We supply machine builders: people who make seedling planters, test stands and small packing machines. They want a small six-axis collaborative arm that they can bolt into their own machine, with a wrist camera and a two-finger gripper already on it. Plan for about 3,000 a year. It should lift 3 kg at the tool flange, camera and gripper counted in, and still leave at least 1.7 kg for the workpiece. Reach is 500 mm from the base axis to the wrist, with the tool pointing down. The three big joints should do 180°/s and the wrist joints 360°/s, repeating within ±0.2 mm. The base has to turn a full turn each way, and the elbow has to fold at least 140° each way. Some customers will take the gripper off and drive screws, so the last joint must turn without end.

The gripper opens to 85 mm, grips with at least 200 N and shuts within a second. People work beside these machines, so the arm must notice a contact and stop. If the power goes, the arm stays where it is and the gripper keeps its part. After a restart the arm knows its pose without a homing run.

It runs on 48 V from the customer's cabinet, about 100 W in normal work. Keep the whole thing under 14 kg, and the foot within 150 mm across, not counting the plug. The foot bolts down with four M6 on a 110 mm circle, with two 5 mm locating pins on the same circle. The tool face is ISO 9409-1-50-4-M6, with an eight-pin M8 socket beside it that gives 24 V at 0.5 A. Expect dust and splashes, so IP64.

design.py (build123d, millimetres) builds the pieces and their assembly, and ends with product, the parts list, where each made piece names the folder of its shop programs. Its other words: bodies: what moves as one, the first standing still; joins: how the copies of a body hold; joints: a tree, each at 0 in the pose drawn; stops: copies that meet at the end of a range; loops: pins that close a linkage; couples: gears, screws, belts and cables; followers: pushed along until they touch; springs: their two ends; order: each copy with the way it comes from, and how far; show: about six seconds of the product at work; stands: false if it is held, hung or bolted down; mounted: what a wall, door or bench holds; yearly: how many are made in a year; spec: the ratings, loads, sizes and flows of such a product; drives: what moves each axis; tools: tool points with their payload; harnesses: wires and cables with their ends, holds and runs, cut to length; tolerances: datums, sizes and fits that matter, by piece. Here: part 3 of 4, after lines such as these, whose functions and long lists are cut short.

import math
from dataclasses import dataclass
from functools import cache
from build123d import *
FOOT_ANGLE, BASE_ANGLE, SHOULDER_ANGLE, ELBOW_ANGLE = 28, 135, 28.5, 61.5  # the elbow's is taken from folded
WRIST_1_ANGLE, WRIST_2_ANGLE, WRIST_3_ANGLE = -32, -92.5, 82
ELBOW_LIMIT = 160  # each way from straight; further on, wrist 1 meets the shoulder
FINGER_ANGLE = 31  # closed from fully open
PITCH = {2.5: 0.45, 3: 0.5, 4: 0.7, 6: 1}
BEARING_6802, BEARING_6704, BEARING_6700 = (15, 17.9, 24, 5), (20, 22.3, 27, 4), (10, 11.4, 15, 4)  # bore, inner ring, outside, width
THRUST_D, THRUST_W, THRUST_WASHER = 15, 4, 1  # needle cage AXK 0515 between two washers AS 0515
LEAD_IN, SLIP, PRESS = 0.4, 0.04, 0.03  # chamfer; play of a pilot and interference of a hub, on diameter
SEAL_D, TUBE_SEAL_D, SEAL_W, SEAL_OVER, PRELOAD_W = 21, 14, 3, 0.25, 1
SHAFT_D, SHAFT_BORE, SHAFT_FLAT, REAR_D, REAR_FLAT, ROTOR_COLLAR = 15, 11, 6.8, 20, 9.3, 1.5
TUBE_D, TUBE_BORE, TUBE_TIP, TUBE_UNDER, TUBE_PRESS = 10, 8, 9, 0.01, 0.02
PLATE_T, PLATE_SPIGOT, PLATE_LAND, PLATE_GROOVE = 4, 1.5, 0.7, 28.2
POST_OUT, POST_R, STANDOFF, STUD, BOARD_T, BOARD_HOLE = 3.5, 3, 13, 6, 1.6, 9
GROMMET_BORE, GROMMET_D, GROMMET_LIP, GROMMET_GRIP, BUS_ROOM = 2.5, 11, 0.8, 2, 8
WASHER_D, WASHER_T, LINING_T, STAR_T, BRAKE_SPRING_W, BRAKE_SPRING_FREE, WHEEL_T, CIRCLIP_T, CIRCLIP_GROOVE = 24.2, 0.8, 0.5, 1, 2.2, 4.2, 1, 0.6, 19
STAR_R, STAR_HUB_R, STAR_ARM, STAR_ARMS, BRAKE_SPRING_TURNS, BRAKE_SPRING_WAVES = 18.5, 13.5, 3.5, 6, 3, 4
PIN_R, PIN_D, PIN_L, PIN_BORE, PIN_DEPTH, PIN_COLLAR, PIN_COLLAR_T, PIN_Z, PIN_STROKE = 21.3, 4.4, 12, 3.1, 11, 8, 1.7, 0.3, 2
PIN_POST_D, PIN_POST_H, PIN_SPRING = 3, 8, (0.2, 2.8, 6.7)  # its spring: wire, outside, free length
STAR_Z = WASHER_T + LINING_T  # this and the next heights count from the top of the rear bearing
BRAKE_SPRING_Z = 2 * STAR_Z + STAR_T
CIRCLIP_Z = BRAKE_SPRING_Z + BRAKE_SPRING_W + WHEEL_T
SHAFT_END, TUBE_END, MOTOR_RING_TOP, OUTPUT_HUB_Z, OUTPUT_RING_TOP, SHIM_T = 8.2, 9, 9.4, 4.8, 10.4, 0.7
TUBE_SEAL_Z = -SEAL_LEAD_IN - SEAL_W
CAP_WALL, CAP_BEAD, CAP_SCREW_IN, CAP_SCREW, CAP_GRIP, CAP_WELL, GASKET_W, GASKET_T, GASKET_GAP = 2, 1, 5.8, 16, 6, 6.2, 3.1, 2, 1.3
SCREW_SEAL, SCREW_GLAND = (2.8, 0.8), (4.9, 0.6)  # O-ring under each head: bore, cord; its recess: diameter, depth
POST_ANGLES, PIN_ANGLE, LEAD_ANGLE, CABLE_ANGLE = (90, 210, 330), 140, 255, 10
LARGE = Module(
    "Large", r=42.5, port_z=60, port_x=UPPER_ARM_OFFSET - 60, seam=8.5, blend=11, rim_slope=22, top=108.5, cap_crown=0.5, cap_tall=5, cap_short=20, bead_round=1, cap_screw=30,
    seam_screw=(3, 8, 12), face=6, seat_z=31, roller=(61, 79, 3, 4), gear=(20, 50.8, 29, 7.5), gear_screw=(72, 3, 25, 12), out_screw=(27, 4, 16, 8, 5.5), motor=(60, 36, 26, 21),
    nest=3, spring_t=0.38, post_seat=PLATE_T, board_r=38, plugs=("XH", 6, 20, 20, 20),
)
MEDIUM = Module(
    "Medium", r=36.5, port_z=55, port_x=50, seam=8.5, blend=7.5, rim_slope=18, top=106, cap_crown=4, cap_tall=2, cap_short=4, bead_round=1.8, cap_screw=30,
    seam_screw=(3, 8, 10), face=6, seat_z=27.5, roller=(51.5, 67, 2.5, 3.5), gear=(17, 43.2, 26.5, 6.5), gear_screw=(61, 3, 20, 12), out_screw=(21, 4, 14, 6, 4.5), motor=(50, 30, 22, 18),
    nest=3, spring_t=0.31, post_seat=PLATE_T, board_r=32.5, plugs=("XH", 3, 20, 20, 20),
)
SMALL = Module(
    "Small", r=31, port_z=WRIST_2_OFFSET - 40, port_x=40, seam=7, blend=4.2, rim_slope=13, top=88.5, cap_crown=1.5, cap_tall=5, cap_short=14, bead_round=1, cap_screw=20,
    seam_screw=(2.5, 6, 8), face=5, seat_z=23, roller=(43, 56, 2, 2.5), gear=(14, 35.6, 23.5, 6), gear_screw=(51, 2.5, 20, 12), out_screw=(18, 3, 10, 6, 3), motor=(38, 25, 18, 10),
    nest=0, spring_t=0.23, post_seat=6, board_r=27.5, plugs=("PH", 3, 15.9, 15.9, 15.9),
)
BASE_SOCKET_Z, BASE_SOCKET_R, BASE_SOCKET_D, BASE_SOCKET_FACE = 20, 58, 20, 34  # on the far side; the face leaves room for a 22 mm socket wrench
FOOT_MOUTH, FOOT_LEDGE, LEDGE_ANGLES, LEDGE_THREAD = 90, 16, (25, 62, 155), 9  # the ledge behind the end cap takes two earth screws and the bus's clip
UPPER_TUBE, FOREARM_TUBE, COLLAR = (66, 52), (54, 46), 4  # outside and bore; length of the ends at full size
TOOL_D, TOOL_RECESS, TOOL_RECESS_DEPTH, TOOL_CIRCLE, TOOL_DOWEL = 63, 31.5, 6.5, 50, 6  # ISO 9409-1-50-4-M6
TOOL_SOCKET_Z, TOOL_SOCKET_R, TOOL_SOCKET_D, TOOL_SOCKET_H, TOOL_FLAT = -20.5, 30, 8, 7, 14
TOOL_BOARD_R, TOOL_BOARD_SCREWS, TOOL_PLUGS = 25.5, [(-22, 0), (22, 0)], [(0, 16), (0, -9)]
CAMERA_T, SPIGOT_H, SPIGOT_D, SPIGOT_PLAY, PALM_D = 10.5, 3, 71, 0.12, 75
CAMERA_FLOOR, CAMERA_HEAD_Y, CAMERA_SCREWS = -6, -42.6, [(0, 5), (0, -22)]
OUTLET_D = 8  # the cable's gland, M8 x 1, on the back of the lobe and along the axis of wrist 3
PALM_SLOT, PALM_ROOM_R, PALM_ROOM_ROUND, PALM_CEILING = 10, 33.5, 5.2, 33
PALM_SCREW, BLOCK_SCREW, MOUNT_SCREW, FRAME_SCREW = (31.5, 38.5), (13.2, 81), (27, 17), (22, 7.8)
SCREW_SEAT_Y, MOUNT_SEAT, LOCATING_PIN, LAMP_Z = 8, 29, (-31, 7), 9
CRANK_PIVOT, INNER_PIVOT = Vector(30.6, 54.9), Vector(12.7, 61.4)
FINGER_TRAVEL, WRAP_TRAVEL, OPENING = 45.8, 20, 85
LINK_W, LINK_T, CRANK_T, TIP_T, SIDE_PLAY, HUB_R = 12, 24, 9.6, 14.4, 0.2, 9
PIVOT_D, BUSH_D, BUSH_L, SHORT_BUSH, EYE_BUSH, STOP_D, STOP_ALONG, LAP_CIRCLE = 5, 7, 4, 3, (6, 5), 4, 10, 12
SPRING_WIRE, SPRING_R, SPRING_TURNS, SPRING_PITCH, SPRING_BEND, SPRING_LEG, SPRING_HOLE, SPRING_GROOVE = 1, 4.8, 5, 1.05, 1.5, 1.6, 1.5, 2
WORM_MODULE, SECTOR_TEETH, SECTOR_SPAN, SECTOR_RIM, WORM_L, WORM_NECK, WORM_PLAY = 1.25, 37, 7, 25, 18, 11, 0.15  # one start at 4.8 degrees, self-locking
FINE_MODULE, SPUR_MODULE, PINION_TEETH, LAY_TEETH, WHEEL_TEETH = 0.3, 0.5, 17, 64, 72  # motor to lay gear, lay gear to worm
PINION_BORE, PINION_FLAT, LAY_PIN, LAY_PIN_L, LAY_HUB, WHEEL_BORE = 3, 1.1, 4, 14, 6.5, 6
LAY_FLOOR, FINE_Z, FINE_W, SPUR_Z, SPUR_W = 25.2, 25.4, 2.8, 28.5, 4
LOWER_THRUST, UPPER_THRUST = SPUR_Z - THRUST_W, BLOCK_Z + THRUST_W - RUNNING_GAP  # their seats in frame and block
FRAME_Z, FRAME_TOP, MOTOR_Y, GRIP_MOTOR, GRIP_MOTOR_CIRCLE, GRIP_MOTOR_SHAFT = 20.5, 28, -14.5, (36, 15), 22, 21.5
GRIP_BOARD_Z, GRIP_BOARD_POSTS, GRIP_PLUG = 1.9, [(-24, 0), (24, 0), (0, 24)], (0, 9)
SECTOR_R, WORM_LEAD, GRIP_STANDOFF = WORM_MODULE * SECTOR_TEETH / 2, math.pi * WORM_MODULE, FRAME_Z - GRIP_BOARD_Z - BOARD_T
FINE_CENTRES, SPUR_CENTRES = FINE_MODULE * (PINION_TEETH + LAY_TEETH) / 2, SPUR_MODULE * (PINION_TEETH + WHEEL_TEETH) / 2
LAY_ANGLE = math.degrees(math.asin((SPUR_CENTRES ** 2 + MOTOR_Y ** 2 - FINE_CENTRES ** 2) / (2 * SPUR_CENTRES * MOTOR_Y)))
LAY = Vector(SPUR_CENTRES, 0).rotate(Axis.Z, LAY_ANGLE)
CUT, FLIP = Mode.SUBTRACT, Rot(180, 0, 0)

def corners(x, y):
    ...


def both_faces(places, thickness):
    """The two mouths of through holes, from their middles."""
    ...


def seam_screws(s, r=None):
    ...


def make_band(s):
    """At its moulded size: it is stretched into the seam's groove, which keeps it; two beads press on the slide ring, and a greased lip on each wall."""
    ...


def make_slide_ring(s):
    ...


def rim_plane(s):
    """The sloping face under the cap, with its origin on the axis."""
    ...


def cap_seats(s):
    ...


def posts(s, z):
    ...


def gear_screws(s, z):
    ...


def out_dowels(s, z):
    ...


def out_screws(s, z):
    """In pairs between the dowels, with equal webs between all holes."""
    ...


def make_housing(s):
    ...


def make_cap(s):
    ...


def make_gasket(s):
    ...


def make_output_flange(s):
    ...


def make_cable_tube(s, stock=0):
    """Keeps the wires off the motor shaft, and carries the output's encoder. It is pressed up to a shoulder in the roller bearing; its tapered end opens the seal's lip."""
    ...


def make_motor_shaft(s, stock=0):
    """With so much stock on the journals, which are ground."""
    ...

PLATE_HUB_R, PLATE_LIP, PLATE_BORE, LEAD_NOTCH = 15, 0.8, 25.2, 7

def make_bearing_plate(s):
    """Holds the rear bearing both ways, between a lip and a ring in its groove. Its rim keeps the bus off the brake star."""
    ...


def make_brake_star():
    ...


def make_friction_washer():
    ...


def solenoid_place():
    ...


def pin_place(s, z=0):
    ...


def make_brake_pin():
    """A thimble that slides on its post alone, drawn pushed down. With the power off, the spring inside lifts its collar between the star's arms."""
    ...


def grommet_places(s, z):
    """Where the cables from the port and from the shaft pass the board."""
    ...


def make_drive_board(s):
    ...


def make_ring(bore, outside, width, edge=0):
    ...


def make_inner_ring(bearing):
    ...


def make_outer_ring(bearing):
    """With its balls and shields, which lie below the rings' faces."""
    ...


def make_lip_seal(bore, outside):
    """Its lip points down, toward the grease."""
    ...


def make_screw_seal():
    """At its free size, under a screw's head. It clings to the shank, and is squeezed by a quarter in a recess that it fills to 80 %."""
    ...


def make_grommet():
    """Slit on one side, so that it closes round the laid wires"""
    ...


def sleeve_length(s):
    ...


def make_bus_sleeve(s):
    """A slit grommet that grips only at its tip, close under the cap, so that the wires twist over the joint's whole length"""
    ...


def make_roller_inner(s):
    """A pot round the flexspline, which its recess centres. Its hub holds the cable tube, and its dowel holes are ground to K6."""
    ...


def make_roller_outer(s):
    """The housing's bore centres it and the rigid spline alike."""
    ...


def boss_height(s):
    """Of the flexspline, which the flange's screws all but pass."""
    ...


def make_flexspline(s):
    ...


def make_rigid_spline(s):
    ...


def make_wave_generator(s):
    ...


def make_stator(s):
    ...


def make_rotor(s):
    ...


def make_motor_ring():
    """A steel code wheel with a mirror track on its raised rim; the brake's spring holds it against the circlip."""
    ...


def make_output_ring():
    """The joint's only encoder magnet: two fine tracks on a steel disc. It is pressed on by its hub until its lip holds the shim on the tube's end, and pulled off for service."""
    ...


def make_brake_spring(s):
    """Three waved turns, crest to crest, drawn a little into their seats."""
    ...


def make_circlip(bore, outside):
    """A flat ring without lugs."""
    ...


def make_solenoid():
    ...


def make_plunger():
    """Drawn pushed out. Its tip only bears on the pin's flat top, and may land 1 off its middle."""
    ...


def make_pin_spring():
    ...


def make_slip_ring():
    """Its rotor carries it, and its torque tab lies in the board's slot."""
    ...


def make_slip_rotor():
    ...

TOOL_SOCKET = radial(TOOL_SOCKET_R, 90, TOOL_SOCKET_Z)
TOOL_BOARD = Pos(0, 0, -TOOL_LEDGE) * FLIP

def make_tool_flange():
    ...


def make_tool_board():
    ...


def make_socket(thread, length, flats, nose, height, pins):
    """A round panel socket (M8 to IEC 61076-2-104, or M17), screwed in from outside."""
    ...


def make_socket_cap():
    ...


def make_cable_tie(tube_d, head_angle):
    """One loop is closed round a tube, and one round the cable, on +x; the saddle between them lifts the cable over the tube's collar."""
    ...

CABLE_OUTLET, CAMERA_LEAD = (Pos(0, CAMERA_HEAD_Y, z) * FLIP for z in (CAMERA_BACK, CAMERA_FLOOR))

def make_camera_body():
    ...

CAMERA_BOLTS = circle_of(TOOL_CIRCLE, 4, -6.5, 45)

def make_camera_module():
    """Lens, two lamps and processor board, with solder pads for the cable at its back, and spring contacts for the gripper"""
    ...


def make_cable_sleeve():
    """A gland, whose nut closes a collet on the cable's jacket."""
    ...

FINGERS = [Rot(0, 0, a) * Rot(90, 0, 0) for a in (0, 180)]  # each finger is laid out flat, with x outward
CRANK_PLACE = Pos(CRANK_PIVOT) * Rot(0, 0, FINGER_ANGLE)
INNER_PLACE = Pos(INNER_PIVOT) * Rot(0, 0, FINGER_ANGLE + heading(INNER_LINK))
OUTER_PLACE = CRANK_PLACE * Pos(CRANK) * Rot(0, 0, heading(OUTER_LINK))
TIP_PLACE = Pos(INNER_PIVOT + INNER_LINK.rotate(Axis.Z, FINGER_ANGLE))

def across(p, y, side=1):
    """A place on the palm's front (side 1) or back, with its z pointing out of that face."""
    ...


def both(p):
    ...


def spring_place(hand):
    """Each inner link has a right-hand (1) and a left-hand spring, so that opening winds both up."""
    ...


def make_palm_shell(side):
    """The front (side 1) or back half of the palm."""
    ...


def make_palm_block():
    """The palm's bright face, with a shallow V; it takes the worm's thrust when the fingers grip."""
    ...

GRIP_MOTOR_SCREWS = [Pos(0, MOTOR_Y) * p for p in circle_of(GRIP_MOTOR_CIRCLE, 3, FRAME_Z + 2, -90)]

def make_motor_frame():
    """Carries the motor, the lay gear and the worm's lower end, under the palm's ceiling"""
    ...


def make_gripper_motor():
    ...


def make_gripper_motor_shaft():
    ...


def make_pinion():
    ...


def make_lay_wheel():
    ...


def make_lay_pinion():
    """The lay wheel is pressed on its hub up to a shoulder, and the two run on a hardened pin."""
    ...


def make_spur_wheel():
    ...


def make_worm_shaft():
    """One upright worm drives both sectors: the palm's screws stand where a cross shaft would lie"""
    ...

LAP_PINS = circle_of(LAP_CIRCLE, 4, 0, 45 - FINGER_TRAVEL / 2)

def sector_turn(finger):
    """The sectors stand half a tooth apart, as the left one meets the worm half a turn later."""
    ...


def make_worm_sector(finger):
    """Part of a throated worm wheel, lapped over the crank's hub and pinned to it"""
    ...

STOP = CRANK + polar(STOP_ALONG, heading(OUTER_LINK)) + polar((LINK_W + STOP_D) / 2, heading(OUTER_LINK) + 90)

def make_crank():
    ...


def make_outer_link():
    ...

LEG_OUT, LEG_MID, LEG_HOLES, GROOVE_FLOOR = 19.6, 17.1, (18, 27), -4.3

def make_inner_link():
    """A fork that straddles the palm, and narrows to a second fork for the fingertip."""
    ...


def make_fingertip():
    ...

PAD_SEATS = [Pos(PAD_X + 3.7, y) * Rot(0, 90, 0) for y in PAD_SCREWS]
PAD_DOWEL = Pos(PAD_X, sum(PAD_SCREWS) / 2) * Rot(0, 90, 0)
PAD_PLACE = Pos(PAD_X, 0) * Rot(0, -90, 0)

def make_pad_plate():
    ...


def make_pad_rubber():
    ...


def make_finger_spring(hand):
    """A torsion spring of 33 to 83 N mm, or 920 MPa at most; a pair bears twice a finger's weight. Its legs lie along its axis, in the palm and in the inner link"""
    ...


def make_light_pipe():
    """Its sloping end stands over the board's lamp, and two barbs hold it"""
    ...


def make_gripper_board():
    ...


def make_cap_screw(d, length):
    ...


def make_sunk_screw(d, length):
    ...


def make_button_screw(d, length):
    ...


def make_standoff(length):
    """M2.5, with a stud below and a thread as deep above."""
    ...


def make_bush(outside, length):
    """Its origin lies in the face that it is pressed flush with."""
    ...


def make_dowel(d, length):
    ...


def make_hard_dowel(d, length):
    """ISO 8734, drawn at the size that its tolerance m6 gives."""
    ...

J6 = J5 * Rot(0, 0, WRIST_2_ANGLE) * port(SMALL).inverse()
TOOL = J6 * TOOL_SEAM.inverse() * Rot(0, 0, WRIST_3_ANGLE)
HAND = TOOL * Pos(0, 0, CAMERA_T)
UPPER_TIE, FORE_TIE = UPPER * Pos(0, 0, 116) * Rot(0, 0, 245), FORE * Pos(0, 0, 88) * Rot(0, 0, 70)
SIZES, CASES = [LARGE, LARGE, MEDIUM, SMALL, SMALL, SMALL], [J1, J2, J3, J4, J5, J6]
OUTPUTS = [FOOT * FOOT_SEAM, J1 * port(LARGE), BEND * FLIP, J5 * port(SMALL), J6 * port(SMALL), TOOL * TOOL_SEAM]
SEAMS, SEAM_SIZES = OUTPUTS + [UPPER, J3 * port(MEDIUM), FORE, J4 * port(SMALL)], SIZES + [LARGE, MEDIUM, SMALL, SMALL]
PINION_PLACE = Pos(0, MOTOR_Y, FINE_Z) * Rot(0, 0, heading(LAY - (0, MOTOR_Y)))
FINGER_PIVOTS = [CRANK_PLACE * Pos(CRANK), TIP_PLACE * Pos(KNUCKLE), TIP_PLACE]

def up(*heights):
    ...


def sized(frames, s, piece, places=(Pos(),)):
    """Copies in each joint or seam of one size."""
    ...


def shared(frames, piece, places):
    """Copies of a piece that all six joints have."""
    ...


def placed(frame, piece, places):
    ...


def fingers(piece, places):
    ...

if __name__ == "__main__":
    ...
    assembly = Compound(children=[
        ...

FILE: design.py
        *sized(OUTPUTS, LARGE, make_hard_dowel(*LARGE.out_screw[1:3]), out_dowels(LARGE, LARGE.out_head_z + 0.2)),  # Large flange dowel
        *sized(SEAMS, LARGE, make_sunk_screw(*LARGE.seam_screw[:2]), seam_screws(LARGE)),  # Large seam screw
        *sized(SEAMS, LARGE, make_slide_ring(LARGE), up(-LARGE.seam / 2)),  # Large slide ring
        *sized(SEAMS, LARGE, make_band(LARGE)),  # Large band
        *sized(CASES, MEDIUM, make_housing(MEDIUM)),  # Medium housing
        *sized(CASES, MEDIUM, make_cap(MEDIUM)),  # Medium cap
        *sized(CASES, MEDIUM, make_gasket(MEDIUM), [rim_plane(MEDIUM).offset((GASKET_GAP - GASKET_T) / 2).location]),  # Medium gasket
        *sized(CASES, MEDIUM, make_button_screw(3, MEDIUM.cap_screw), cap_seats(MEDIUM)[2:]),  # Medium cap screw
        *sized(CASES, MEDIUM, make_stator(MEDIUM)),  # Medium stator
        *sized(CASES, MEDIUM, make_rotor(MEDIUM), up(MEDIUM.stator_z)),  # Medium rotor
        *sized(CASES, MEDIUM, make_motor_shaft(MEDIUM)),  # Medium motor shaft
        *sized(CASES, MEDIUM, make_bearing_plate(MEDIUM)),  # Medium bearing plate
        *sized(CASES, MEDIUM, make_drive_board(MEDIUM), up(MEDIUM.board_z)),  # Medium drive board
        *sized(CASES, MEDIUM, make_bus_sleeve(MEDIUM), up(MEDIUM.board_z)),  # Medium bus sleeve

        *sized(CASES, MEDIUM, make_brake_spring(MEDIUM)),  # Medium brake spring
        *sized(CASES, MEDIUM, make_wave_generator(MEDIUM)),  # Medium wave generator
        *sized(CASES, MEDIUM, make_rigid_spline(MEDIUM)),  # Medium rigid spline
        *sized(OUTPUTS, MEDIUM, make_flexspline(MEDIUM)),  # Medium flexspline
        *sized(CASES, MEDIUM, make_roller_outer(MEDIUM)),  # Medium roller bearing outer
        *sized(OUTPUTS, MEDIUM, make_roller_inner(MEDIUM)),  # Medium roller bearing inner
        *sized(CASES, MEDIUM, make_cap_screw(*MEDIUM.gear_screw[1:3]), gear_screws(MEDIUM, MEDIUM.gear_head_z)),  # Medium gear screw
        *sized(OUTPUTS, MEDIUM, make_output_flange(MEDIUM)),  # Medium output flange
        *sized(OUTPUTS, MEDIUM, make_cable_tube(MEDIUM)),  # Medium cable tube
        *sized(OUTPUTS, MEDIUM, make_cap_screw(*MEDIUM.out_screw[1:3]), out_screws(MEDIUM, MEDIUM.out_head_z)),  # Medium flange screw
        *sized(OUTPUTS, MEDIUM, make_hard_dowel(*MEDIUM.out_screw[1:3]), out_dowels(MEDIUM, MEDIUM.out_head_z + 0.2)),  # Medium flange dowel
        *sized(SEAMS, MEDIUM, make_sunk_screw(*MEDIUM.seam_screw[:2]), seam_screws(MEDIUM)),  # Medium seam screw
        *sized(SEAMS, MEDIUM, make_slide_ring(MEDIUM), up(-MEDIUM.seam / 2)),  # Medium slide ring
        *sized(SEAMS, MEDIUM, make_band(MEDIUM)),  # Medium band
        *sized(CASES, SMALL, make_housing(SMALL)),  # Small housing
        *sized(CASES, SMALL, make_cap(SMALL)),  # Small cap
        *sized(CASES, SMALL, make_gasket(SMALL), [rim_plane(SMALL).offset((GASKET_GAP - GASKET_T) / 2).location]),  # Small gasket
        *sized(CASES, SMALL, make_button_screw(3, SMALL.cap_screw), cap_seats(SMALL)[2:]),  # Small cap screw
        *sized(CASES, SMALL, make_stator(SMALL)),  # Small stator
        *sized(CASES, SMALL, make_rotor(SMALL), up(SMALL.stator_z)),  # Small rotor
        *sized(CASES, SMALL, make_motor_shaft(SMALL)),  # Small motor shaft
        *sized(CASES, SMALL, make_bearing_plate(SMALL)),  # Small bearing plate
        *sized(CASES, SMALL, make_drive_board(SMALL), up(SMALL.board_z)),  # Small drive board
        *sized(CASES[:-1], SMALL, make_bus_sleeve(SMALL), up(SMALL.board_z)),  # Small bus sleeve
        *sized(CASES, SMALL, make_brake_spring(SMALL)),  # Small brake spring
        *sized(CASES, SMALL, make_wave_generator(SMALL)),  # Small wave generator
        *sized(CASES, SMALL, make_rigid_spline(SMALL)),  # Small rigid spline
        *sized(OUTPUTS, SMALL, make_flexspline(SMALL)),  # Small flexspline
        *sized(CASES, SMALL, make_roller_outer(SMALL)),  # Small roller bearing outer
        *sized(OUTPUTS, SMALL, make_roller_inner(SMALL)),  # Small roller bearing inner
        *sized(CASES, SMALL, make_cap_screw(*SMALL.gear_screw[1:3]), gear_screws(SMALL, SMALL.gear_head_z)),  # Small gear screw
        *sized(OUTPUTS, SMALL, make_output_flange(SMALL)),  # Small output flange
        *sized(OUTPUTS, SMALL, make_cable_tube(SMALL)),  # Small cable tube
        *sized(OUTPUTS, SMALL, make_cap_screw(*SMALL.out_screw[1:3]), out_screws(SMALL, SMALL.out_head_z)),  # Small flange screw
        *sized(OUTPUTS, SMALL, make_hard_dowel(*SMALL.out_screw[1:3]), out_dowels(SMALL, SMALL.out_head_z + 0.2)),  # Small flange dowel
        *sized(SEAMS, SMALL, make_sunk_screw(*SMALL.seam_screw[:2]), seam_screws(SMALL)),  # Small seam screw
        *sized(SEAMS, SMALL, make_slide_ring(SMALL), up(-SMALL.seam / 2)),  # Small slide ring
        *sized(SEAMS, SMALL, make_band(SMALL)),  # Small band
        *shared(CASES, make_lip_seal(SHAFT_D, SEAL_D), lambda s: up(s.seal_z)),  # Shaft seal
        *shared(CASES, make_ring(19, BEARING_6802[2] - 0.3, PRELOAD_W + 0.2), lambda s: up(s.front_z - PRELOAD_W)),  # Preload spring
        *shared(CASES, make_inner_ring(BEARING_6802), lambda s: up(s.front_z)),  # Shaft bearing inner
        *shared(CASES, make_outer_ring(BEARING_6802), lambda s: up(s.front_z)),  # Shaft bearing outer
        *shared(CASES, make_inner_ring(BEARING_6704), lambda s: up(s.fixed_z)),  # Rear bearing inner
        *shared(CASES, make_outer_ring(BEARING_6704), lambda s: up(s.fixed_z)),  # Rear bearing outer
        *shared(CASES, make_circlip(PLATE_BORE, PLATE_GROOVE), lambda s: up(s.fixed_z - CIRCLIP_T)),  # Bearing circlip
        *shared(CASES, make_lip_seal(TUBE_D, TUBE_SEAL_D), lambda s: up(s.brake_z + TUBE_SEAL_Z)),  # Tube seal
        *shared(CASES, make_inner_ring(BEARING_6700), lambda s: up(s.brake_z)),  # Tube bearing inner
        *shared(CASES, make_outer_ring(BEARING_6700), lambda s: up(s.brake_z)),  # Tube bearing outer
        *shared(CASES, make_friction_washer(), lambda s: up(s.brake_z, s.brake_z + BRAKE_SPRING_Z - WASHER_T)),  # Friction washer
        *shared(CASES, make_ring(REAR_D + 0.2, WASHER_D, LINING_T), lambda s: up(s.brake_z + WASHER_T, s.brake_z + STAR_Z + STAR_T)),  # Friction ring
        *shared(CASES, make_brake_star(), lambda s: [Pos(0, 0, s.brake_z + STAR_Z) * Rot(0, 0, PIN_ANGLE + 180 / STAR_ARMS)]),  # Brake star
        *shared(CASES, make_circlip(CIRCLIP_GROOVE, CIRCLIP_GROOVE + 3.4), lambda s: up(s.brake_z + CIRCLIP_Z)),  # Circlip
        *shared(CASES, make_solenoid(), lambda s: [solenoid_place() * Pos(0, 0, s.board_z + BOARD_T)]),  # Brake solenoid
        *shared(CASES, make_plunger(), lambda s: [solenoid_place() * Pos(0, 0, s.board_z + BOARD_T)]),  # Brake plunger
        *shared(CASES, make_brake_pin(), lambda s: [pin_place(s, PIN_Z)]),  # Brake pin
        *shared(CASES, make_pin_spring(), lambda s: [pin_place(s, PIN_POST_H)]),  # Brake pin spring
        *shared(CASES[:3], make_hard_dowel(PIN_POST_D, PIN_POST_H + PLATE_T), lambda s: [pin_place(s, -s.post_seat)]),  # Brake post
        *sized(CASES, SMALL, make_hard_dowel(PIN_POST_D, PIN_POST_H + SMALL.post_seat), [pin_place(SMALL, -SMALL.post_seat)]),  # Small brake post
        *shared(CASES, make_motor_ring(), lambda s: up(s.brake_z)),  # Motor encoder ring
        *shared(OUTPUTS, make_output_ring(), lambda s: up(s.brake_z)),  # Output encoder ring
        *shared(OUTPUTS, make_ring(TUBE_BORE + 0.1, TUBE_D - 0.1, SHIM_T), lambda s: up(s.brake_z + TUBE_END)),  # Encoder shim
        *shared(CASES, make_grommet(), lambda s: grommet_places(s, s.board_z)[:1]),  # Bus grommet
        *shared(CASES, make_standoff(STANDOFF), lambda s: posts(s, s.plate_top)),  # Standoff
        *shared(CASES, make_button_screw(2.5, 6), lambda s: posts(s, s.board_z + BOARD_T)),  # Board screw
        *shared(CASES, make_button_screw(3, CAP_SCREW), lambda s: cap_seats(s)[:2]),  # Cap screw
        *shared(CASES, make_screw_seal(), cap_seats),  # Cap screw O-ring
        J6 * Pos(0, 0, SMALL.board_z + BOARD_T) * make_slip_ring(),  # Slip ring-1
        J6 * Pos(0, 0, SMALL.board_z + BOARD_T) * make_slip_rotor(),  # Slip ring rotor-1
        TOOL * make_tool_flange(),  # Tool flange-1
        TOOL * TOOL_BOARD * make_tool_board(),  # Tool board-1
        *placed(TOOL * TOOL_BOARD, make_button_screw(2.5, 6), [Pos(*p, BOARD_T) for p in TOOL_BOARD_SCREWS]),  # Tool board screw
        TOOL * TOOL_SOCKET * make_socket(TOOL_SOCKET_D, 5, 9, TOOL_SOCKET_D, TOOL_SOCKET_H, 8),  # Tool socket-1
        TOOL * TOOL_SOCKET * make_socket_cap(),  # Socket cap-1
        TOOL * Pos(0, TOOL_CIRCLE / 2, -6) * make_dowel(TOOL_DOWEL, 12),  # Tool dowel-1
        HAND * make_camera_body(),  # Camera body-1
        HAND * make_camera_module(),  # Camera module-1
        HAND * CABLE_OUTLET * make_cable_sleeve(),  # Cable sleeve-1
        *placed(HAND, make_button_screw(2.5, 6), [Pos(*p, CAMERA_FLOOR + 2) for p in CAMERA_SCREWS]),  # Camera screw
        *placed(HAND, make_cap_screw(6, 12), CAMERA_BOLTS),  # Camera bolt
        UPPER_TIE * make_cable_tie(UPPER_TUBE[0], -130),  # Upper arm cable tie-1
        FORE_TIE * make_cable_tie(FOREARM_TUBE[0], -130),  # Forearm cable tie-1
        HAND * make_palm_shell(1),  # Front shell-1
        HAND * make_palm_shell(-1),  # Back shell-1
        HAND * make_palm_block(),  # Palm block-1
        HAND * make_motor_frame(),  # Motor frame-1
        HAND * make_gripper_motor(),  # Gripper motor-1
        HAND * PINION_PLACE * make_gripper_motor_shaft(),  # Gripper motor shaft-1
        HAND * PINION_PLACE * make_pinion(),  # Pinion-1
        HAND * PINION_PLACE * Pos(FINE_CENTRES, 0) * Rot(0, 0, 180 / LAY_TEETH) * make_lay_wheel(),  # Lay wheel-1
        HAND * Pos(LAY) * Pos(0, 0, SPUR_Z) * Rot(0, 0, LAY_ANGLE + 180) * make_lay_pinion(),  # Lay pinion-1
        HAND * Pos(LAY) * Pos(0, 0, FRAME_Z) * make_dowel(LAY_PIN, LAY_PIN_L),  # Lay pin-1
        HAND * Pos(0, 0, SPUR_Z) * Rot(0, 0, LAY_ANGLE + 180 / WHEEL_TEETH) * make_spur_wheel(),  # Spur wheel-1
        HAND * Rot(0, 0, SECTOR_TEETH * (FINGER_ANGLE - FINGER_TRAVEL / 2) - 90) * make_worm_shaft(),  # Worm shaft-1
        *placed(HAND, make_ring(PIVOT_D + SLIP, THRUST_D, THRUST_W - THRUST_WASHER), up(LOWER_THRUST + THRUST_WASHER, UPPER_THRUST - THRUST_W)),  # Worm bearing inner
        *placed(HAND, make_ring(PIVOT_D + 0.15, THRUST_D, THRUST_WASHER), up(LOWER_THRUST, UPPER_THRUST - THRUST_WASHER)),  # Worm bearing outer
        HAND * Pos(0, 0, GRIP_BOARD_Z) * make_gripper_board(),  # Gripper board-1
        HAND * across((0, LAMP_Z), PALM_D / 2) * make_light_pipe(),  # Light pipe-1
        HAND * Pos(*LOCATING_PIN, -4) * make_dowel(4, 10),  # Locating pin-1
        *placed(HAND, make_cap_screw(2.5, 6), GRIP_MOTOR_SCREWS),  # Motor screw
        *placed(HAND, make_cap_screw(3, 16), [Pos(*p, FRAME_Z) * FLIP for p in corners(*FRAME_SCREW)]),  # Frame screw
        *placed(HAND, make_standoff(GRIP_STANDOFF), [Pos(*p, FRAME_Z) * FLIP for p in GRIP_BOARD_POSTS]),  # Gripper standoff
        *placed(HAND, make_button_screw(2.5, 6), [Pos(*p, GRIP_BOARD_Z) * FLIP for p in GRIP_BOARD_POSTS]),  # Gripper board screw
        *placed(HAND, make_cap_screw(4, 14), [across(p, SCREW_SEAT_Y) for p in both(PALM_SCREW)]),  # Palm screw
        *placed(HAND, make_cap_screw(3, 16), [across(p, SCREW_SEAT_Y, -1) for p in both(BLOCK_SCREW)]),  # Block screw
        *placed(HAND, make_cap_screw(4, 35), [Pos(*p, MOUNT_SEAT) for p in corners(*MOUNT_SCREW)]),  # Mounting screw
        HAND * FINGERS[0] * CRANK_PLACE * sector_turn(0) * make_worm_sector(0),  # Right sector-1
        HAND * FINGERS[1] * CRANK_PLACE * sector_turn(1) * make_worm_sector(1),  # Left sector-1
        *fingers(make_crank(), [CRANK_PLACE]),  # Crank
        *fingers(make_outer_link(), [OUTER_PLACE]),  # Outer link
        *fingers(make_inner_link(), [INNER_PLACE]),  # Inner link
        *fingers(make_fingertip(), [TIP_PLACE]),  # Fingertip
        *fingers(make_pad_plate(), [TIP_PLACE * PAD_PLACE]),  # Pad plate
        *fingers(make_pad_rubber(), [TIP_PLACE * PAD_PLACE]),  # Pad rubber
        *fingers(make_finger_spring(1), [spring_place(1)]),  # Finger spring
        *fingers(make_finger_spring(-1), [spring_place(-1)]),  # Left finger spring
        *fingers(make_cap_screw(3, 8), [TIP_PLACE * p for p in PAD_SEATS]),  # Pad screw
        *fingers(make_dowel(3, 10), [TIP_PLACE * PAD_DOWEL * Pos(0, 0, -4)]),  # Pad dowel
        *fingers(make_dowel(3, 8), [CRANK_PLACE * p * Pos(0, 0, -4) for p in LAP_PINS]),  # Sector dowel
        *fingers(make_dowel(STOP_D, 20), [CRANK_PLACE * Pos(STOP) * Pos(0, 0, -10)]),  # Stop pin
        *fingers(make_dowel(PIVOT_D, 18), [CRANK_PLACE * Pos(0, 0, -9)]),  # Crank pin
        *fingers(make_dowel(PIVOT_D, 26), [p * Pos(0, 0, -13) for p in FINGER_PIVOTS]),  # Pivot pin
        *fingers(make_dowel(PIVOT_D, 14), [INNER_PLACE * way * Pos(0, 0, LEG_OUT - 14) for way in (Pos(), FLIP)]),  # Stub pin
        *fingers(make_bush(BUSH_D, BUSH_L), both_faces(FINGER_PIVOTS[:1], CRANK_T) + both_faces(FINGER_PIVOTS[1:], TIP_T)),  # Link bush
        *fingers(make_bush(*EYE_BUSH), both_faces([INNER_PLACE], 2 * LEG_OUT)),  # Palm bush
        *placed(HAND, make_bush(BUSH_D, BUSH_L), [across(p, PALM_SLOT / 2, side) * FLIP for side in (1, -1) for p in both(CRANK_PIVOT)]),  # Crank bush
        *placed(HAND, make_bush(BUSH_D, SHORT_BUSH), [Pos(0, 0, LOWER_THRUST), Pos(0, 0, UPPER_THRUST) * FLIP]),  # Worm bush
    ])


# ================================================================ product
AXES = ["base", "shoulder", "elbow", "wrist 1", "wrist 2", "wrist 3"]
LINKS = ["foot", "shoulder link", "upper arm", "forearm", "wrist 1 link", "wrist 2 link", "hand"]
CASE_LINK, SEAM_LINK = [1, 2, 2, 3, 4, 5], [0, 1, 3, 4, 5, 6, 2, 2, 3, 3]
RATIO = 100
# How far each axis stands from the controller's zero, where the arm lies level with its shoulder opposite the base's socket
FROM_ZERO = [BASE_ANGLE - FOOT_ANGLE - 270, SHOULDER_ANGLE - 90, ELBOW_ANGLE - 180, WRIST_1_ANGLE + 90, WRIST_2_ANGLE, WRIST_3_ANGLE]
# Each motor's N m without end, N m per A, and ohms. At top speed it makes 37.7 V, and with the peak current takes 42.4, 43.1 and 44 V of the 48
MOTORS = {LARGE: (0.525, 0.12, 0.8), MEDIUM: (0.29, 0.12, 1.8), SMALL: (0.105, 0.06, 2.4)}
SEAL_DRAG, GEAR_EFFICIENCY = 0.008, 0.8
# Each gear's rated and peak N m. Stretched out with its load, the arm asks 36.6, 18.8 and 7.1
GEAR_TORQUE = {LARGE: (40, 82), MEDIUM: (24, 54), SMALL: (7.8, 28)}
# Peak N m at the joint, degrees a second
RATINGS = {LARGE: (56, 180), MEDIUM: (28, 180), SMALL: (12, 360)}
# The brake's coil takes 3.4 W for a tenth of a second; then it is pulsed, holds with 0.2 W and warms by 13 K
COIL_OHMS, COIL_DUTY = 680, 0.25
# Newtons on the brake star. Two linings of friction 0.35 at radius 11.1 slip at 78, 40 and 18 N m at the joint, before the gear's teeth would jump; 0.2 mm of wear takes a tenth
BRAKE_FORCE = {LARGE: 100, MEDIUM: 52, SMALL: 23}
# Grams: stator, rotor, wave generator, flexspline, rigid spline, outer and inner ring of the roller bearing
GRAMS = {LARGE: (310, 68, 70, 55, 160, 172, 218), MEDIUM: (192, 39, 42, 33, 100, 82, 134), SMALL: (68, 14, 24, 18, 66, 64, 73)}
ALUMINIUM, CASTING, BRIGHT, GREY, BLACK = "aluminium 6061-T6", "aluminium A380", "aluminium", "#747c78 paint", "#16181c anodised aluminium"
pieces, bodies, joins, joints, couples, drives, stops = {}, {link: [] for link in LINKS}, [], [], [], [], []


def made(name, material, finish, **more):
    pieces[name] = {"folder": name.lower().replace(" ", "_"), "material": material, "finish": finish, **more}


def bought(name, what, **more):
    pieces[name] = {"bought": what, **more}


def point(frame, *xyz):
    return [round(v, 3) for v in (frame * Pos(Vector(*xyz))).position]


def way(frame, *xyz):
    return [round(v, 6) for v in (frame * Pos(Vector(*(xyz or (0, 0, 1))))).position - frame.position]


def thread(male, d, place, depth, pitch=None):
    return {"male": male, "d": d, "pitch": pitch or PITCH[d], "from": point(place), "to": point(place, 0, 0, -depth)}


def nth(name, k, count=1):
    """The names of the k-th set of so many copies."""
    return [f"{name}-{k * count + n + 1}" for n in range(count)]


def own(name, k, count=1):
    """The same for a piece that comes in three sizes, in joint or seam k."""
    return nth(f"{SEAM_SIZES[k].name} {name}", SEAM_SIZES[:k].count(SEAM_SIZES[k]), count)


def join(these, those, how):
    joins.extend([a, b, how] for a in these for b in those)


def hinge(name, on, moves, frame, **more):
    joints.append({"name": name, "type": "hinge", "on": on, "moves": moves, "at": point(frame), "axis": way(frame), **more})


def put(names, frame, travel, side=1):
    return {"put": names, "from": way(frame, 0, 0, side), "travel": travel}


# All screws go in with medium threadlocker, not listed as a join. Flange screws are class 12.9, at 2 N m (M3) and 4.5 N m (M4); gear screws take 1.2 N m (M3) and 0.7 N m (M2.5)
# The flange screws hold 90, 53 and 27 N m by friction, more than the brakes slip at; in a crash the dowels bear 200, 115 and 54 N m
for s, (stator, rotor, wave, flex, rigid, outer, inner) in GRAMS.items():
    made(f"{s.name} housing", CASTING, GREY)
    made(f"{s.name} cap", "PP", "#a3cde2 plastic")
    made(f"{s.name} gasket", "foam", "dark grey rubber")  # closed-cell EPDM
    made(f"{s.name} band", "rubber NBR", "black rubber")
    made(f"{s.name} slide ring", "PET", "grey plastic", flexible=True)
    made(f"{s.name} motor shaft", "alloy steel 42CrMo4", "steel")
    made(f"{s.name} bearing plate", ALUMINIUM, BRIGHT)
    made(f"{s.name} output flange", "aluminium 7075-T6", BRIGHT)
    made(f"{s.name} cable tube", "stainless steel 420", "stainless steel")
    made(f"{s.name} drive board", "FR4", "green plastic")
    motor = f"frameless servo motor {s.motor[0]} x {s.motor[3]}, 48 V, {MOTORS[s][0]} N m, peak {2 * MOTORS[s][0]} N m, {MOTORS[s][1]} N m/A, {MOTORS[s][2]} ohm"
    gear = "strain wave reducer set, size {}, 100:1, standard cup, rated {} N m, peak {} N m".format(s.gear[0], *GEAR_TORQUE[s])
    roller = f"crossed roller bearing {2 * s.cup_room:g} x {s.roller[1]} x {s.spline_z - s.gear_head_z:g}, sealed, with output plate and mounting holes"
    # Gear sets and roller bearings are ordered with this joint's hubs and holes, and drawn without teeth and rollers
    bought(f"{s.name} stator", motor, finish="copper", grams=stator)
    bought(f"{s.name} rotor", motor, finish="blackened steel", grams=rotor)
    bought(f"{s.name} wave generator", gear, finish="steel", grams=wave)
    bought(f"{s.name} flexspline", gear, finish="steel", grams=flex, threads=[thread(False, s.out_screw[1], p, boss_height(s)) for p in out_screws(s, s.cup_z)])
    bought(f"{s.name} rigid spline", gear, finish="steel", grams=rigid)
    bought(f"{s.name} roller bearing outer", roller, finish="steel", grams=outer)
    bought(f"{s.name} roller bearing inner", roller, finish="steel", grams=inner)
    bought(f"{s.name} brake spring", f"crest-to-crest wave spring 20.4 x {WASHER_D}, free height {BRAKE_SPRING_FREE}, {BRAKE_FORCE[s]} N at {BRAKE_SPRING_W}", finish="blackened steel", material="spring steel", grams=0.9, flexible=True)
    bought(f"{s.name} gear screw", "ISO4762 M{}x{}".format(*s.gear_screw[1:3]))
    bought(f"{s.name} flange screw", "ISO4762 M{}x{}".format(*s.out_screw[1:3]))
    bought(f"{s.name} flange dowel", "hardened dowel pin ISO 8734, {} m6 x {}".format(*s.out_screw[1:3]), finish="steel", material="bearing steel 100Cr6", grams=round(0.0061 * s.out_screw[1] ** 2 * s.out_screw[2], 1))
    bought(f"{s.name} bus sleeve", f"split sleeve grommet, {GROMMET_BORE} in {BOARD_HOLE}, {sleeve_length(s):g} long", finish="black rubber", material="rubber NBR", grams=0.6)
    bought(f"{s.name} seam screw", "ISO10642 M{}x{}".format(*s.seam_screw[:2]))
    bought(f"{s.name} cap screw", f"ISO7380 M3x{s.cap_screw}", finish="stainless steel")

for name in ("Foot", "Upper tube", "Forearm tube", "Tool flange", "Palm block", "Motor frame", "Pad plate"):
    made(name, ALUMINIUM, BRIGHT)
for name in ("Camera body", "Front shell", "Back shell"):
    made(name, ALUMINIUM, BLACK)
for name in ("Crank", "Outer link", "Inner link", "Fingertip"):
    made(name, "aluminium 7075-T6", BLACK)
for name in ("Right sector", "Left sector"):
    made(name, "phosphor bronze", "bronze")
for name in ("Worm shaft", "Pinion", "Lay wheel", "Lay pinion", "Spur wheel"):
    made(name, "alloy steel 42CrMo4", "steel")
for name in ("Tool board", "Gripper board"):
    made(name, "FR4", "green plastic")
made("Elbow bend", CASTING, GREY)
made("Brake star", "spring steel", "blackened steel")
made("Brake pin", "stainless steel 420", "stainless steel")
made("Friction washer", "stainless steel 304", "stainless steel")
made("Pad rubber", "silicone", "dark grey rubber")
for name in ("Finger spring", "Left finger spring"):
    made(name, "stainless spring steel 301", "stainless steel")
for name, standard in {
    "Shaft bearing inner": "BEARING 6802", "Shaft bearing outer": "BEARING 6802",
    "Board screw": "ISO7380 M2.5x6", "Tool board screw": "ISO7380 M2.5x6", "Camera screw": "ISO7380 M2.5x6", "Gripper board screw": "ISO7380 M2.5x6",
    "Camera bolt": "ISO4762 M6x12", "Earth screw": "ISO4762 M4x8", "Clip screw": "ISO4762 M4x8",
    "Motor screw": "ISO4762 M2.5x6", "Frame screw": "ISO4762 M3x16", "Tool dowel": "ISO2338 6x12", "Locating pin": "ISO2338 4x10", "Sector dowel": "ISO2338 3x8",
}.items():
    bought(name, standard)
for name, standard in {
    "Cap screw": f"ISO7380 M3x{CAP_SCREW}", "Palm screw": "ISO4762 M4x14", "Block screw": "ISO4762 M3x16", "Mounting screw": "ISO4762 M4x35", "Pad screw": "ISO4762 M3x8",
    "Pad dowel": "ISO2338 3x10", "Stop pin": "ISO2338 4x20", "Crank pin": "ISO2338 5x18", "Pivot pin": "ISO2338 5x26", "Stub pin": "ISO2338 5x14",
}.items():
    bought(name, standard, finish="stainless steel")
SOLENOID_UNIT = f"push solenoid for boards, 48 V, {COIL_OHMS} ohm, stroke {PIN_STROKE}, held by pulses of {COIL_DUTY:.0%} with 0.2 W"
SLIP_RING_UNIT = "capsule slip ring 8 x 20, 5 ways, 2 A"
GRIP_MOTOR_UNIT = "flat brushless motor 36 x 15, 24 V 40 W, 9000 rpm, 0.0255 N m/A, 1.2 ohm, with Hall sensors"
THRUST_UNIT = "needle thrust bearing AXK 0515 with two washers AS 0515, 5 x 15 x 4"
bought("Worm bearing inner", THRUST_UNIT, finish="steel", grams=2)  # cage and turning washer as one
bought("Worm bearing outer", THRUST_UNIT, finish="steel", grams=1)
for name, number, (bore, _, outside, width), grams in (("Rear", "6704-ZZ", BEARING_6704, (2, 3.5)), ("Tube", "6700-ZZ", BEARING_6700, (0.7, 1.2))):
    for ring, mass in zip(("inner", "outer"), grams):
        bought(f"{name} bearing {ring}", f"ball bearing {number}, {bore} x {outside} x {width}", finish="steel", grams=mass)
bought("Brake solenoid", SOLENOID_UNIT, finish="zinc steel", grams=6)
bought("Brake plunger", SOLENOID_UNIT, finish="steel", grams=0.7)
bought("Brake pin spring", "compression spring {} x {} x {}, 5.5 active coils, 0.14 N/mm".format(*PIN_SPRING), finish="stainless steel", material="stainless spring steel 301", grams=0.02)
for name, seat, mass in (("Brake post", PLATE_T, 0.7), ("Small brake post", SMALL.post_seat, 0.8)):
    bought(name, f"hardened dowel pin ISO 8734, {PIN_POST_D} m6 x {PIN_POST_H + seat}", finish="steel", material="bearing steel 100Cr6", grams=mass)
bought("Slip ring", SLIP_RING_UNIT, finish="black plastic", grams=2)
bought("Slip ring rotor", SLIP_RING_UNIT, finish="black plastic", grams=1)
bought("Gripper motor", GRIP_MOTOR_UNIT, finish="zinc steel", grams=72, threads=[thread(False, 2.5, Pos(p.position.X, p.position.Y, FRAME_Z), 5.5) for p in GRIP_MOTOR_SCREWS])
bought("Gripper motor shaft", GRIP_MOTOR_UNIT, finish="steel", grams=1.2)
bought("Shaft seal", "radial shaft seal 15 x 21 x 3", finish="black rubber", material="rubber NBR", grams=1)

bought("Preload spring", "wave spring washer 19 x 23.7, free height 2, 40 N", finish="blackened steel", material="spring steel", grams=0.4, flexible=True)
bought("Tube seal", f"radial shaft seal {TUBE_D} x {TUBE_SEAL_D} x {SEAL_W}", finish="black rubber", material="rubber NBR", grams=0.5)
bought("Friction ring", f"friction lining ring 20.2 x {WASHER_D} x {LINING_T}, resin-bonded, friction 0.35", finish="#5a4632 plastic", material="phenolic laminate", grams=0.1)
bought("Circlip", "flat retaining ring for shafts, 20 x 0.6", finish="blackened steel", material="spring steel", grams=0.5, flexible=True)
bought("Bearing circlip", "flat retaining ring for bores, 27 x 0.6", finish="blackened steel", material="spring steel", grams=0.6, flexible=True)
bought("Cap screw O-ring", "O-ring {} x {}".format(*SCREW_SEAL), finish="black rubber", material="rubber NBR", grams=0.01)
bought("Bus grommet", f"split grommet, {GROMMET_BORE} in {BOARD_HOLE}, for a {BOARD_T} wall", finish="black rubber", material="rubber NBR", grams=0.3)
bought("Bus clip", "P-clip for 3 mm cable, M4", finish="black plastic", material="PA6", grams=0.3)
bought("Motor encoder ring", "reflective optical code wheel 36, 1312 lines and index, D bore 20", finish="stainless steel", grams=8)
bought("Output encoder ring", "magnetic nonius encoder disc 29, 32 and 31 pole pairs, on a steel hub, bore 10 U6", finish="blackened steel", grams=8)
# The tube's end is measured from the standoffs' tops, and the shim is picked that sets the reader's gap of 0.4 to within 0.15
bought("Encoder shim", f"shim ring {TUBE_BORE} x {TUBE_D} x {SHIM_T}, picked from 0.1 to 1.3 in steps of 0.05", finish="stainless steel", material="stainless steel 304", grams=0.1)
for name, length in (("Standoff", STANDOFF), ("Gripper standoff", GRIP_STANDOFF)):
    ends = [thread(True, 2.5, Pos(), STUD), thread(False, 2.5, Pos(0, 0, length), STUD)]
    bought(name, f"hex standoff M2.5 x {length:g}, male and female", finish="zinc steel", grams=round(0.11 * length, 1), threads=ends)
bought("Base socket", "M17 panel socket, screened, 6 pins and earth, 14 A, M20 x 1.5", finish="nickel", grams=40, threads=[thread(True, BASE_SOCKET_D, Pos(), 9, 1.5)])
bought("Tool socket", "M8 panel socket, 8 pins, M8 x 0.5", finish="nickel", grams=4, threads=[thread(True, TOOL_SOCKET_D, Pos(), 5, 0.5), thread(True, TOOL_SOCKET_D, Pos(0, 0, TOOL_SOCKET_H), 5, 1)])
bought("Socket cap", "screw cap for M8 sockets", finish="nickel", grams=1, threads=[thread(False, TOOL_SOCKET_D, Pos(0, 0, TOOL_SOCKET_H), 4.5, 1)])
bought("Foot seal", f"end cap seal {FOOT_MOUTH} x 7", finish="black rubber", material="rubber NBR", grams=44)
bought("Camera module", "camera module 5 MP, 24 V 3 W, with lamps, solder pads and spring contacts", finish="black plastic", grams=20)
bought("Cable sleeve", "cable gland M8 x 1 for 3.5 to 5.5, with strain relief", finish="black plastic", material="PA6", grams=1.5, threads=[thread(True, OUTLET_D, Pos(), 6, 1)])
bought("Lay pin", f"hardened dowel pin ISO 8734, {LAY_PIN} x {LAY_PIN_L}", finish="steel", material="bearing steel 100Cr6", grams=1.4)
bought("Palm bush", "polymer plain bush 5 x {} x {}".format(*EYE_BUSH), finish="dark grey plastic", material="PA6-GF30", grams=0.1)
bought("Light pipe", "barbed right-angle light pipe 3 x 8", finish="#7fb0ff plastic", material="PC", grams=0.1)
for name, length in {"Link bush": BUSH_L, "Crank bush": BUSH_L, "Worm bush": SHORT_BUSH}.items():
    bought(name, f"wrapped plain bush 5 x 7 x {length}, steel lined with PTFE", finish="steel", grams=round(0.14 * length, 1))
bought("Upper arm cable tie", "double-loop cable tie 3 x 280, with saddle", finish="black plastic", material="PA6", grams=1, flexible=True)
bought("Forearm cable tie", "double-loop cable tie 3 x 250, with saddle", finish="black plastic", material="PA6", grams=1, flexible=True)


def joint_module(k):
    """Enters joint k's bodies, joins and drive, and gives the steps that build it on the bench."""
    s, frame, axis, case, output = SIZES[k], CASES[k], AXES[k], LINKS[CASE_LINK[k]], LINKS[SEAM_LINK[k]]
    housing, stator, rotor, shaft, plate, board, wave, flex, rigid, outer, inner, flange, tube = (own(name, k) for name in (
        "housing", "stator", "rotor", "motor shaft", "bearing plate", "drive board", "wave generator", "flexspline", "rigid spline",
        "roller bearing outer", "roller bearing inner", "output flange", "cable tube",
    ))
    seal, preload, star, circlip, plate_clip, tube_seal, motor_ring, output_ring, shim = (nth(name, k) for name in (
        "Shaft seal", "Preload spring", "Brake star", "Circlip", "Bearing circlip", "Tube seal", "Motor encoder ring", "Output encoder ring", "Encoder shim",
    ))
    solenoid, plunger, pin, pin_spring = (nth(f"Brake {name}", k) for name in ("solenoid", "plunger", "pin", "pin spring"))
    post = own("brake post", k) if s.tongue else nth("Brake post", k)
    (front_in, front_out), (rear_in, rear_out), (tube_in, tube_out) = ((nth(f"{name} bearing inner", k), nth(f"{name} bearing outer", k)) for name in ("Shaft", "Rear", "Tube"))
    washers, linings, spring, standoffs, board_screws = nth("Friction washer", k, 2), nth("Friction ring", k, 2), own("brake spring", k), nth("Standoff", k, 3), nth("Board screw", k, 3)
    gear_bolts, flange_bolts, dowels = own("gear screw", k, s.gear_screw[3]), own("flange screw", k, s.out_screw[3]), own("flange dowel", k, s.out_screw[3] // 2)
    grommets = nth("Bus grommet", k) + own("bus sleeve", k) * (axis != "wrist 3")  # there the slip ring fills the middle

    bodies[case] += housing + stator + plate + plate_clip + board + rigid + outer + seal + preload + front_out + rear_out + solenoid + post + pin_spring + standoffs + board_screws + gear_bolts + grommets
    bodies[output] += flex + inner + flange + tube + tube_in + shim + output_ring + flange_bolts + dowels
    bodies[f"{axis} rotor"] = shaft + rotor + wave + front_in + rear_in + tube_seal + tube_out + washers + linings + spring + circlip + motor_ring
    bodies[f"{axis} brake star"] = star
    bodies[f"{axis} brake plunger"] = plunger
    bodies[f"{axis} brake pin"] = pin
    for these, those, how in (
        (stator, housing, "glue"), (rotor + wave, shaft, "glue"), (linings[:1], washers[:1], "glue"), (linings[1:], washers[1:], "glue"), (solenoid, board, "solder"),
        (front_in + rear_in + tube_seal + tube_out, shaft, "press"), (seal, housing, "press"), (tube + dowels, inner, "press"), (output_ring, tube, "press"), (post, plate, "press"),
    ):
        join(these, those, how)

    # The controller gives a whole turn each way from its own zero; the elbow stops short of where its links meet
    travel = {"elbow": {"range": [180 - ELBOW_LIMIT - ELBOW_ANGLE, 180 + ELBOW_LIMIT - ELBOW_ANGLE]}, "wrist 3": {}}.get(axis, {"range": [-360 - FROM_ZERO[k], 360 - FROM_ZERO[k]]})
    hinge(axis, LINKS[k], LINKS[k + 1], frame, **travel)
    hinge(f"{axis} motor", case, f"{axis} rotor", frame * Pos(0, 0, s.stator_z))
    hinge(f"{axis} brake slip", f"{axis} rotor", f"{axis} brake star", frame * Pos(0, 0, s.brake_z + STAR_Z), holds_by=linings[1:] + star)
    couples.append({"follows": f"{axis} motor", "drive": axis, "ratio": RATIO if CASE_LINK[k] > k else -RATIO, "between": wave + flex, "unit": True})
    rated = min(round((MOTORS[s][0] - SEAL_DRAG) * RATIO * GEAR_EFFICIENCY, 1), GEAR_TORQUE[s][0])
    drives.append({"joint": axis, "by": stator + rotor, "rated": rated, "peak": RATINGS[s][0], "speed": RATINGS[s][1], "brake": True})
    slide = {"type": "slide", "on": case, "at": point(frame * pin_place(s, PIN_POST_H)), "axis": way(frame), "range": [0, PIN_STROKE]}
    joints.append({"name": f"{axis} brake", "moves": f"{axis} brake plunger", **slide, "holds_by": solenoid + plunger})  # the coil holds it down
    joints.append({"name": f"{axis} brake lift", "moves": f"{axis} brake pin", **slide})
    stops.extend({"joint": f"{axis} brake", "at": end, "between": plunger + solenoid} for end in (0, PIN_STROKE))
    followers.append({"joint": f"{axis} brake lift", "between": pin + plunger, "toward": 1})
    # 0.2 N with the brake set, ten times the weight of pin and plunger, and 0.5 N with it off
    springs.append({"copy": pin_spring[0], "from": [case, slide["at"]], "to": [f"{axis} brake pin", point(frame * pin_place(s, PIN_Z + PIN_DEPTH))]})

    above, below = lambda names: put(names, frame, s.top), lambda names: put(names, frame, s.top, -1)
    return [
        {"group": f"{axis} plate", "steps": [{"put": plate}, above(post), below(rear_in + rear_out), below(plate_clip)]},
        {"group": f"{axis} shaft", "steps": [{"put": shaft}, below(rotor), below(front_in + front_out), above(tube_seal), above(tube_in + tube_out), above([f"@{axis} plate"])]},
        {"group": f"{axis} gear", "steps": [{"put": outer + inner}, above(dowels), above(tube), above(flex), above(rigid)]},
        {"group": f"{axis} lower lining", "steps": [{"put": washers[:1]}, above(linings[:1])]},
        {"group": f"{axis} upper lining", "steps": [{"put": washers[1:]}, below(linings[1:])]},
        {"group": f"{axis} board", "steps": [{"put": board}, above(solenoid + plunger)]},
        {"group": axis, "steps": [
            {"put": housing}, above(stator), below(seal), above(preload), above([f"@{axis} shaft"]), above(standoffs),
            below(wave), below([f"@{axis} gear"]), below(gear_bolts), below(flange), below(flange_bolts),
            above([f"@{axis} lower lining"]), above(star), above([f"@{axis} upper lining"]), above(spring), above(pin_spring), above(pin), above(motor_ring), above(circlip),
            above(shim), above(output_ring), above([f"@{axis} board"]), above(board_screws), above(grommets),
        ]},
    ]


def seam(k):
    """The steps that screw seam k together and cover it."""
    s = SEAM_SIZES[k]
    screws = own("seam screw", k, s.seam_screw[2])
    bodies[LINKS[SEAM_LINK[k]]] += screws + own("slide ring", k) + own("band", k)
    steps = [put([name], SEAMS[k] * place, 10) for name, place in zip(screws, seam_screws(s))]
    # The slit ring is sprung open, and the closed band, threaded on before the seam is shut, is stretched over it
    return steps + [{"put": own("slide ring", k), "in_place": "opened"}, {"put": own("band", k), "in_place": "opened"}]


def cap(k):
    """At 0.05 N m the screws seat the cap's noses and shut their O-rings in. The foam is then squeezed by 0.7, with 20 N a screw, which the cap bears without creeping."""
    layers = [own("gasket", k), own("cap", k), nth("Cap screw O-ring", k, 3), nth("Cap screw", k, 2) + own("cap screw", k)]
    bodies[LINKS[CASE_LINK[k]]] += sum(layers, [])
    return [put(names, CASES[k], 45) for names in layers]


def finger(k, side):
    """Enters a finger's five-bar loop, and gives the steps that prepare its links and those that pin them to the palm."""
    frame, sector = HAND * FINGERS[k], [f"{side.title()} sector-1"]
    crank, outer, inner, tip, plate, rubber, right_hand, left_hand, dowel, stop, axle = (nth(name, k) for name in (
        "Crank", "Outer link", "Inner link", "Fingertip", "Pad plate", "Pad rubber", "Finger spring", "Left finger spring", "Pad dowel", "Stop pin", "Crank pin",
    ))
    pins, bushes, stubs, laps, screws = nth("Pivot pin", k, 3), nth("Link bush", k, 6), nth("Stub pin", k, 2), nth("Sector dowel", k, len(LAP_PINS)), nth("Pad screw", k, 2)
    eyes, shells = nth("Palm bush", k, 2), ["Back shell-1", "Front shell-1"][::-1 if k else 1]
    bodies[f"{side} crank"] = crank + sector + laps + stop + axle + bushes[:2]
    bodies[f"{side} outer link"] = outer + pins[:2]
    bodies[f"{side} inner link"] = inner + pins[2:] + eyes
    bodies[f"{side} fingertip"] = tip + plate + rubber + dowel + screws + bushes[2:]
    for these, those in (
        (laps + axle, crank + sector), (stop + bushes[:2], crank), (pins[:2], outer), (pins[2:] + eyes, inner), (bushes[2:] + dowel, tip), (stubs[:1], shells[:1]), (stubs[1:], shells[1:]),
    ):
        join(these, those, "press")
    join(rubber, plate, "overmould")
    hinge(("grip", "left grip")[k], "hand", f"{side} crank", frame * CRANK_PLACE, **({} if k else {"range": [-FINGER_ANGLE, FINGER_TRAVEL - FINGER_ANGLE]}))
    hinge(f"{side} wrap", f"{side} crank", f"{side} outer link", frame * OUTER_PLACE, range=[-WRAP_TRAVEL, 0])
    hinge(f"{side} knuckle", f"{side} outer link", f"{side} fingertip", frame * FINGER_PIVOTS[1])
    hinge(f"{side} inner pivot", "hand", f"{side} inner link", frame * INNER_PLACE)
    loops.append({"between": [f"{side} fingertip", f"{side} inner link"], "at": point(frame * TIP_PLACE), "axis": way(frame)})
    # The springs keep the pads parallel, and so does a load on their outer half; a load nearer the palm curls the finger
    followers.append({"joint": f"{side} wrap", "between": outer + stop, "toward": 1})
    reach = SPRING_BEND + SPRING_LEG
    springs.extend({
        "copy": copy, "from": ["hand", point(frame * spring_place(hand), SPRING_R, -hand * SPRING_BEND, -reach)],
        "to": [f"{side} inner link", point(frame * spring_place(hand), SPRING_R, hand * SPRING_BEND, SPRING_TURNS * SPRING_PITCH + reach)],
    } for copy, hand in zip(right_hand + left_hand, (1, -1)))
    sideways, onward, pad = lambda names, way=1: put(names, frame, 40, way), lambda place: frame * place * Rot(0, 90, 0), frame * TIP_PLACE * PAD_PLACE
    # Bushes are pressed flush by a flat punch; pins by a cupped one, which stops on the face round them
    return [
        {"group": f"{side} crank", "steps": [{"put": crank}, sideways(sector, -1), sideways(laps), sideways(axle), sideways(bushes[:1]), sideways(bushes[1:2], -1), sideways(stop)]},
        {"group": f"{side} inner link", "steps": [{"put": inner}, sideways(eyes[:1]), sideways(eyes[1:], -1)]},
        {"group": f"{side} pad", "steps": [{"put": plate}, put(rubber, pad, 10)]},
        {"group": f"{side} tip", "steps": [{"put": tip}, sideways(bushes[2::2]), sideways(bushes[3::2], -1), put(dowel, pad, 15, -1), put([f"@{side} pad"], pad, 15), put(screws, pad, 15, -1)]},
    ], [
        # Each spring sits on its arbor, and a pin spanner holds it wound while the link goes on
        sideways(right_hand, -1), sideways(left_hand), put([f"@{side} inner link"], onward(INNER_PLACE), 60), sideways(stubs[:1]), sideways(stubs[1:], -1),
        put(outer, onward(OUTER_PLACE), 60), sideways(pins[:1]), put([f"@{side} tip"], HAND, 40), sideways(pins[1:]),
    ]


loops, springs, followers = [], [], []
modules = [step for k in range(6) for step in joint_module(k)]
(right_links, right_finger), (left_links, left_finger) = finger(0, "right"), finger(1, "left")
FRONT, LOWER_BEARING, UPPER_BEARING = HAND * across((0, 0), 0), *(nth("Worm bearing inner", k) + nth("Worm bearing outer", k) for k in (0, 1))
FRONT_BUSHES, BACK_BUSHES = (nth("Crank bush", k, 2) for k in (0, 1))

bodies["foot"] += ["Foot-1", "Base socket-1", "Foot seal-1", "Bus clip-1", "Clip screw-1", *nth("Earth screw", 0, 2)]
bodies["upper arm"] += ["Upper tube-1", "Upper arm cable tie-1"]
bodies["forearm"] += ["Elbow bend-1", "Forearm tube-1", "Forearm cable tie-1"]
bodies["wrist 2 link"] += ["Slip ring-1"]
bodies["hand"] += [copy for name, count in {
    "Slip ring rotor": 1, "Tool flange": 1, "Tool board": 1, "Tool board screw": 2, "Tool socket": 1, "Tool dowel": 1, "Camera body": 1, "Camera module": 1, "Cable sleeve": 1,
    "Camera screw": 2, "Camera bolt": 4, "Front shell": 1, "Back shell": 1, "Palm block": 1, "Motor frame": 1, "Gripper motor": 1, "Worm bearing outer": 2, "Gripper board": 1,
    "Light pipe": 1, "Locating pin": 1, "Motor screw": 3, "Frame screw": 4, "Gripper standoff": 3, "Gripper board screw": 3, "Palm screw": 2, "Block screw": 2,
    "Mounting screw": 4, "Crank bush": 4, "Stub pin": 4, "Lay pin": 1, "Worm bush": 2, "Finger spring": 2, "Left finger spring": 2, "Socket cap": 1,
}.items() for copy in nth(name, 0, count)]
bodies["worm"] = ["Worm shaft-1", "Spur wheel-1", *nth("Worm bearing inner", 0, 2)]
bodies["lay gear"] = ["Lay pinion-1", "Lay wheel-1"]
bodies["gripper rotor"] = ["Gripper motor shaft-1", "Pinion-1"]

join(["Foot seal-1"], ["Foot-1"], "press")
join(["Slip ring rotor-1"], own("cable tube", 5), "glue")
join(["Tool dowel-1"], ["Camera body-1"], "press")
join(["Upper arm cable tie-1"], ["Upper tube-1"], "tie")  # both are straps with a ratchet
join(["Forearm cable tie-1"], ["Forearm tube-1"], "tie")
join(["Light pipe-1", "Locating pin-1", *FRONT_BUSHES], ["Front shell-1"], "press")
join(BACK_BUSHES, ["Back shell-1"], "press")
join(["Worm bush-1", "Lay pin-1"], ["Motor frame-1"], "press")
join(["Lay wheel-1"], ["Lay pinion-1"], "press")
join(["Worm bush-2"], ["Palm block-1"], "press")
join(["Spur wheel-1"], ["Worm shaft-1"], "press")
join(["Pinion-1"], ["Gripper motor shaft-1"], "glue")

hinge("worm turn", "hand", "worm", HAND * Pos(0, 0, CRANK_PIVOT.Y))
hinge("lay turn", "hand", "lay gear", HAND * Pos(LAY) * Pos(0, 0, SPUR_Z))
hinge("gripper motor", "hand", "gripper rotor", HAND * Pos(0, MOTOR_Y, FRAME_Z))
couples += [
    {"follows": "worm turn", "drive": "grip", "ratio": SECTOR_TEETH, "between": ["Worm shaft-1", "Right sector-1"]},
    {"follows": "left grip", "drive": "worm turn", "ratio": 1 / SECTOR_TEETH, "between": ["Left sector-1", "Worm shaft-1"]},
    {"follows": "lay turn", "drive": "worm turn", "ratio": -WHEEL_TEETH / PINION_TEETH, "between": ["Lay pinion-1", "Spur wheel-1"]},
    {"follows": "gripper motor", "drive": "lay turn", "ratio": -LAY_TEETH / PINION_TEETH, "between": ["Pinion-1", "Lay wheel-1"]},
]
# 235 N at the pads takes 27 N m on the two cranks together: 0.109 N m x 590 x 0.42. 80 degrees a second is 150 mm a second and 7900 rpm
# The gears are packed with synthetic worm grease, NLGI 1, of friction 0.09; the supply has reserve up to 0.12
# At 27 N m the sectors' flanks bear 340 MPa and their roots 30 MPa in shear, by DIN 3996; their bronze allows 425 and 90. Their necks bear 85 MPa in the fillets and 115 at the dowels, and it yields at 150
drives.append({"joint": "grip", "by": ["Gripper motor-1", "Gripper motor shaft-1"], "rated": 12, "peak": 27, "speed": 80})

order = [
    *modules, *right_links, *left_links,
    {"group": "tool flange", "steps": [
        {"put": ["Tool flange-1"]}, put(["Tool board-1"], TOOL, 30, -1), put(nth("Tool board screw", 0, 2), TOOL, 30, -1), put(["Tool socket-1"], TOOL * TOOL_SOCKET, 15),
        put(["Socket cap-1"], TOOL * TOOL_SOCKET, 15),
    ]},
    {"group": "camera", "steps": [
        {"put": ["Camera body-1"]}, put(["Tool dowel-1"], HAND, 15, -1), put(["Cable sleeve-1"], HAND * CABLE_OUTLET, 20), put(["Camera module-1"], HAND, 25), put(nth("Camera screw", 0, 2), HAND, 25),
    ]},
    {"group": "worm", "steps": [{"put": ["Worm shaft-1"]}, put(["Spur wheel-1"], HAND, 15, -1), put(LOWER_BEARING, HAND, 15, -1)]},
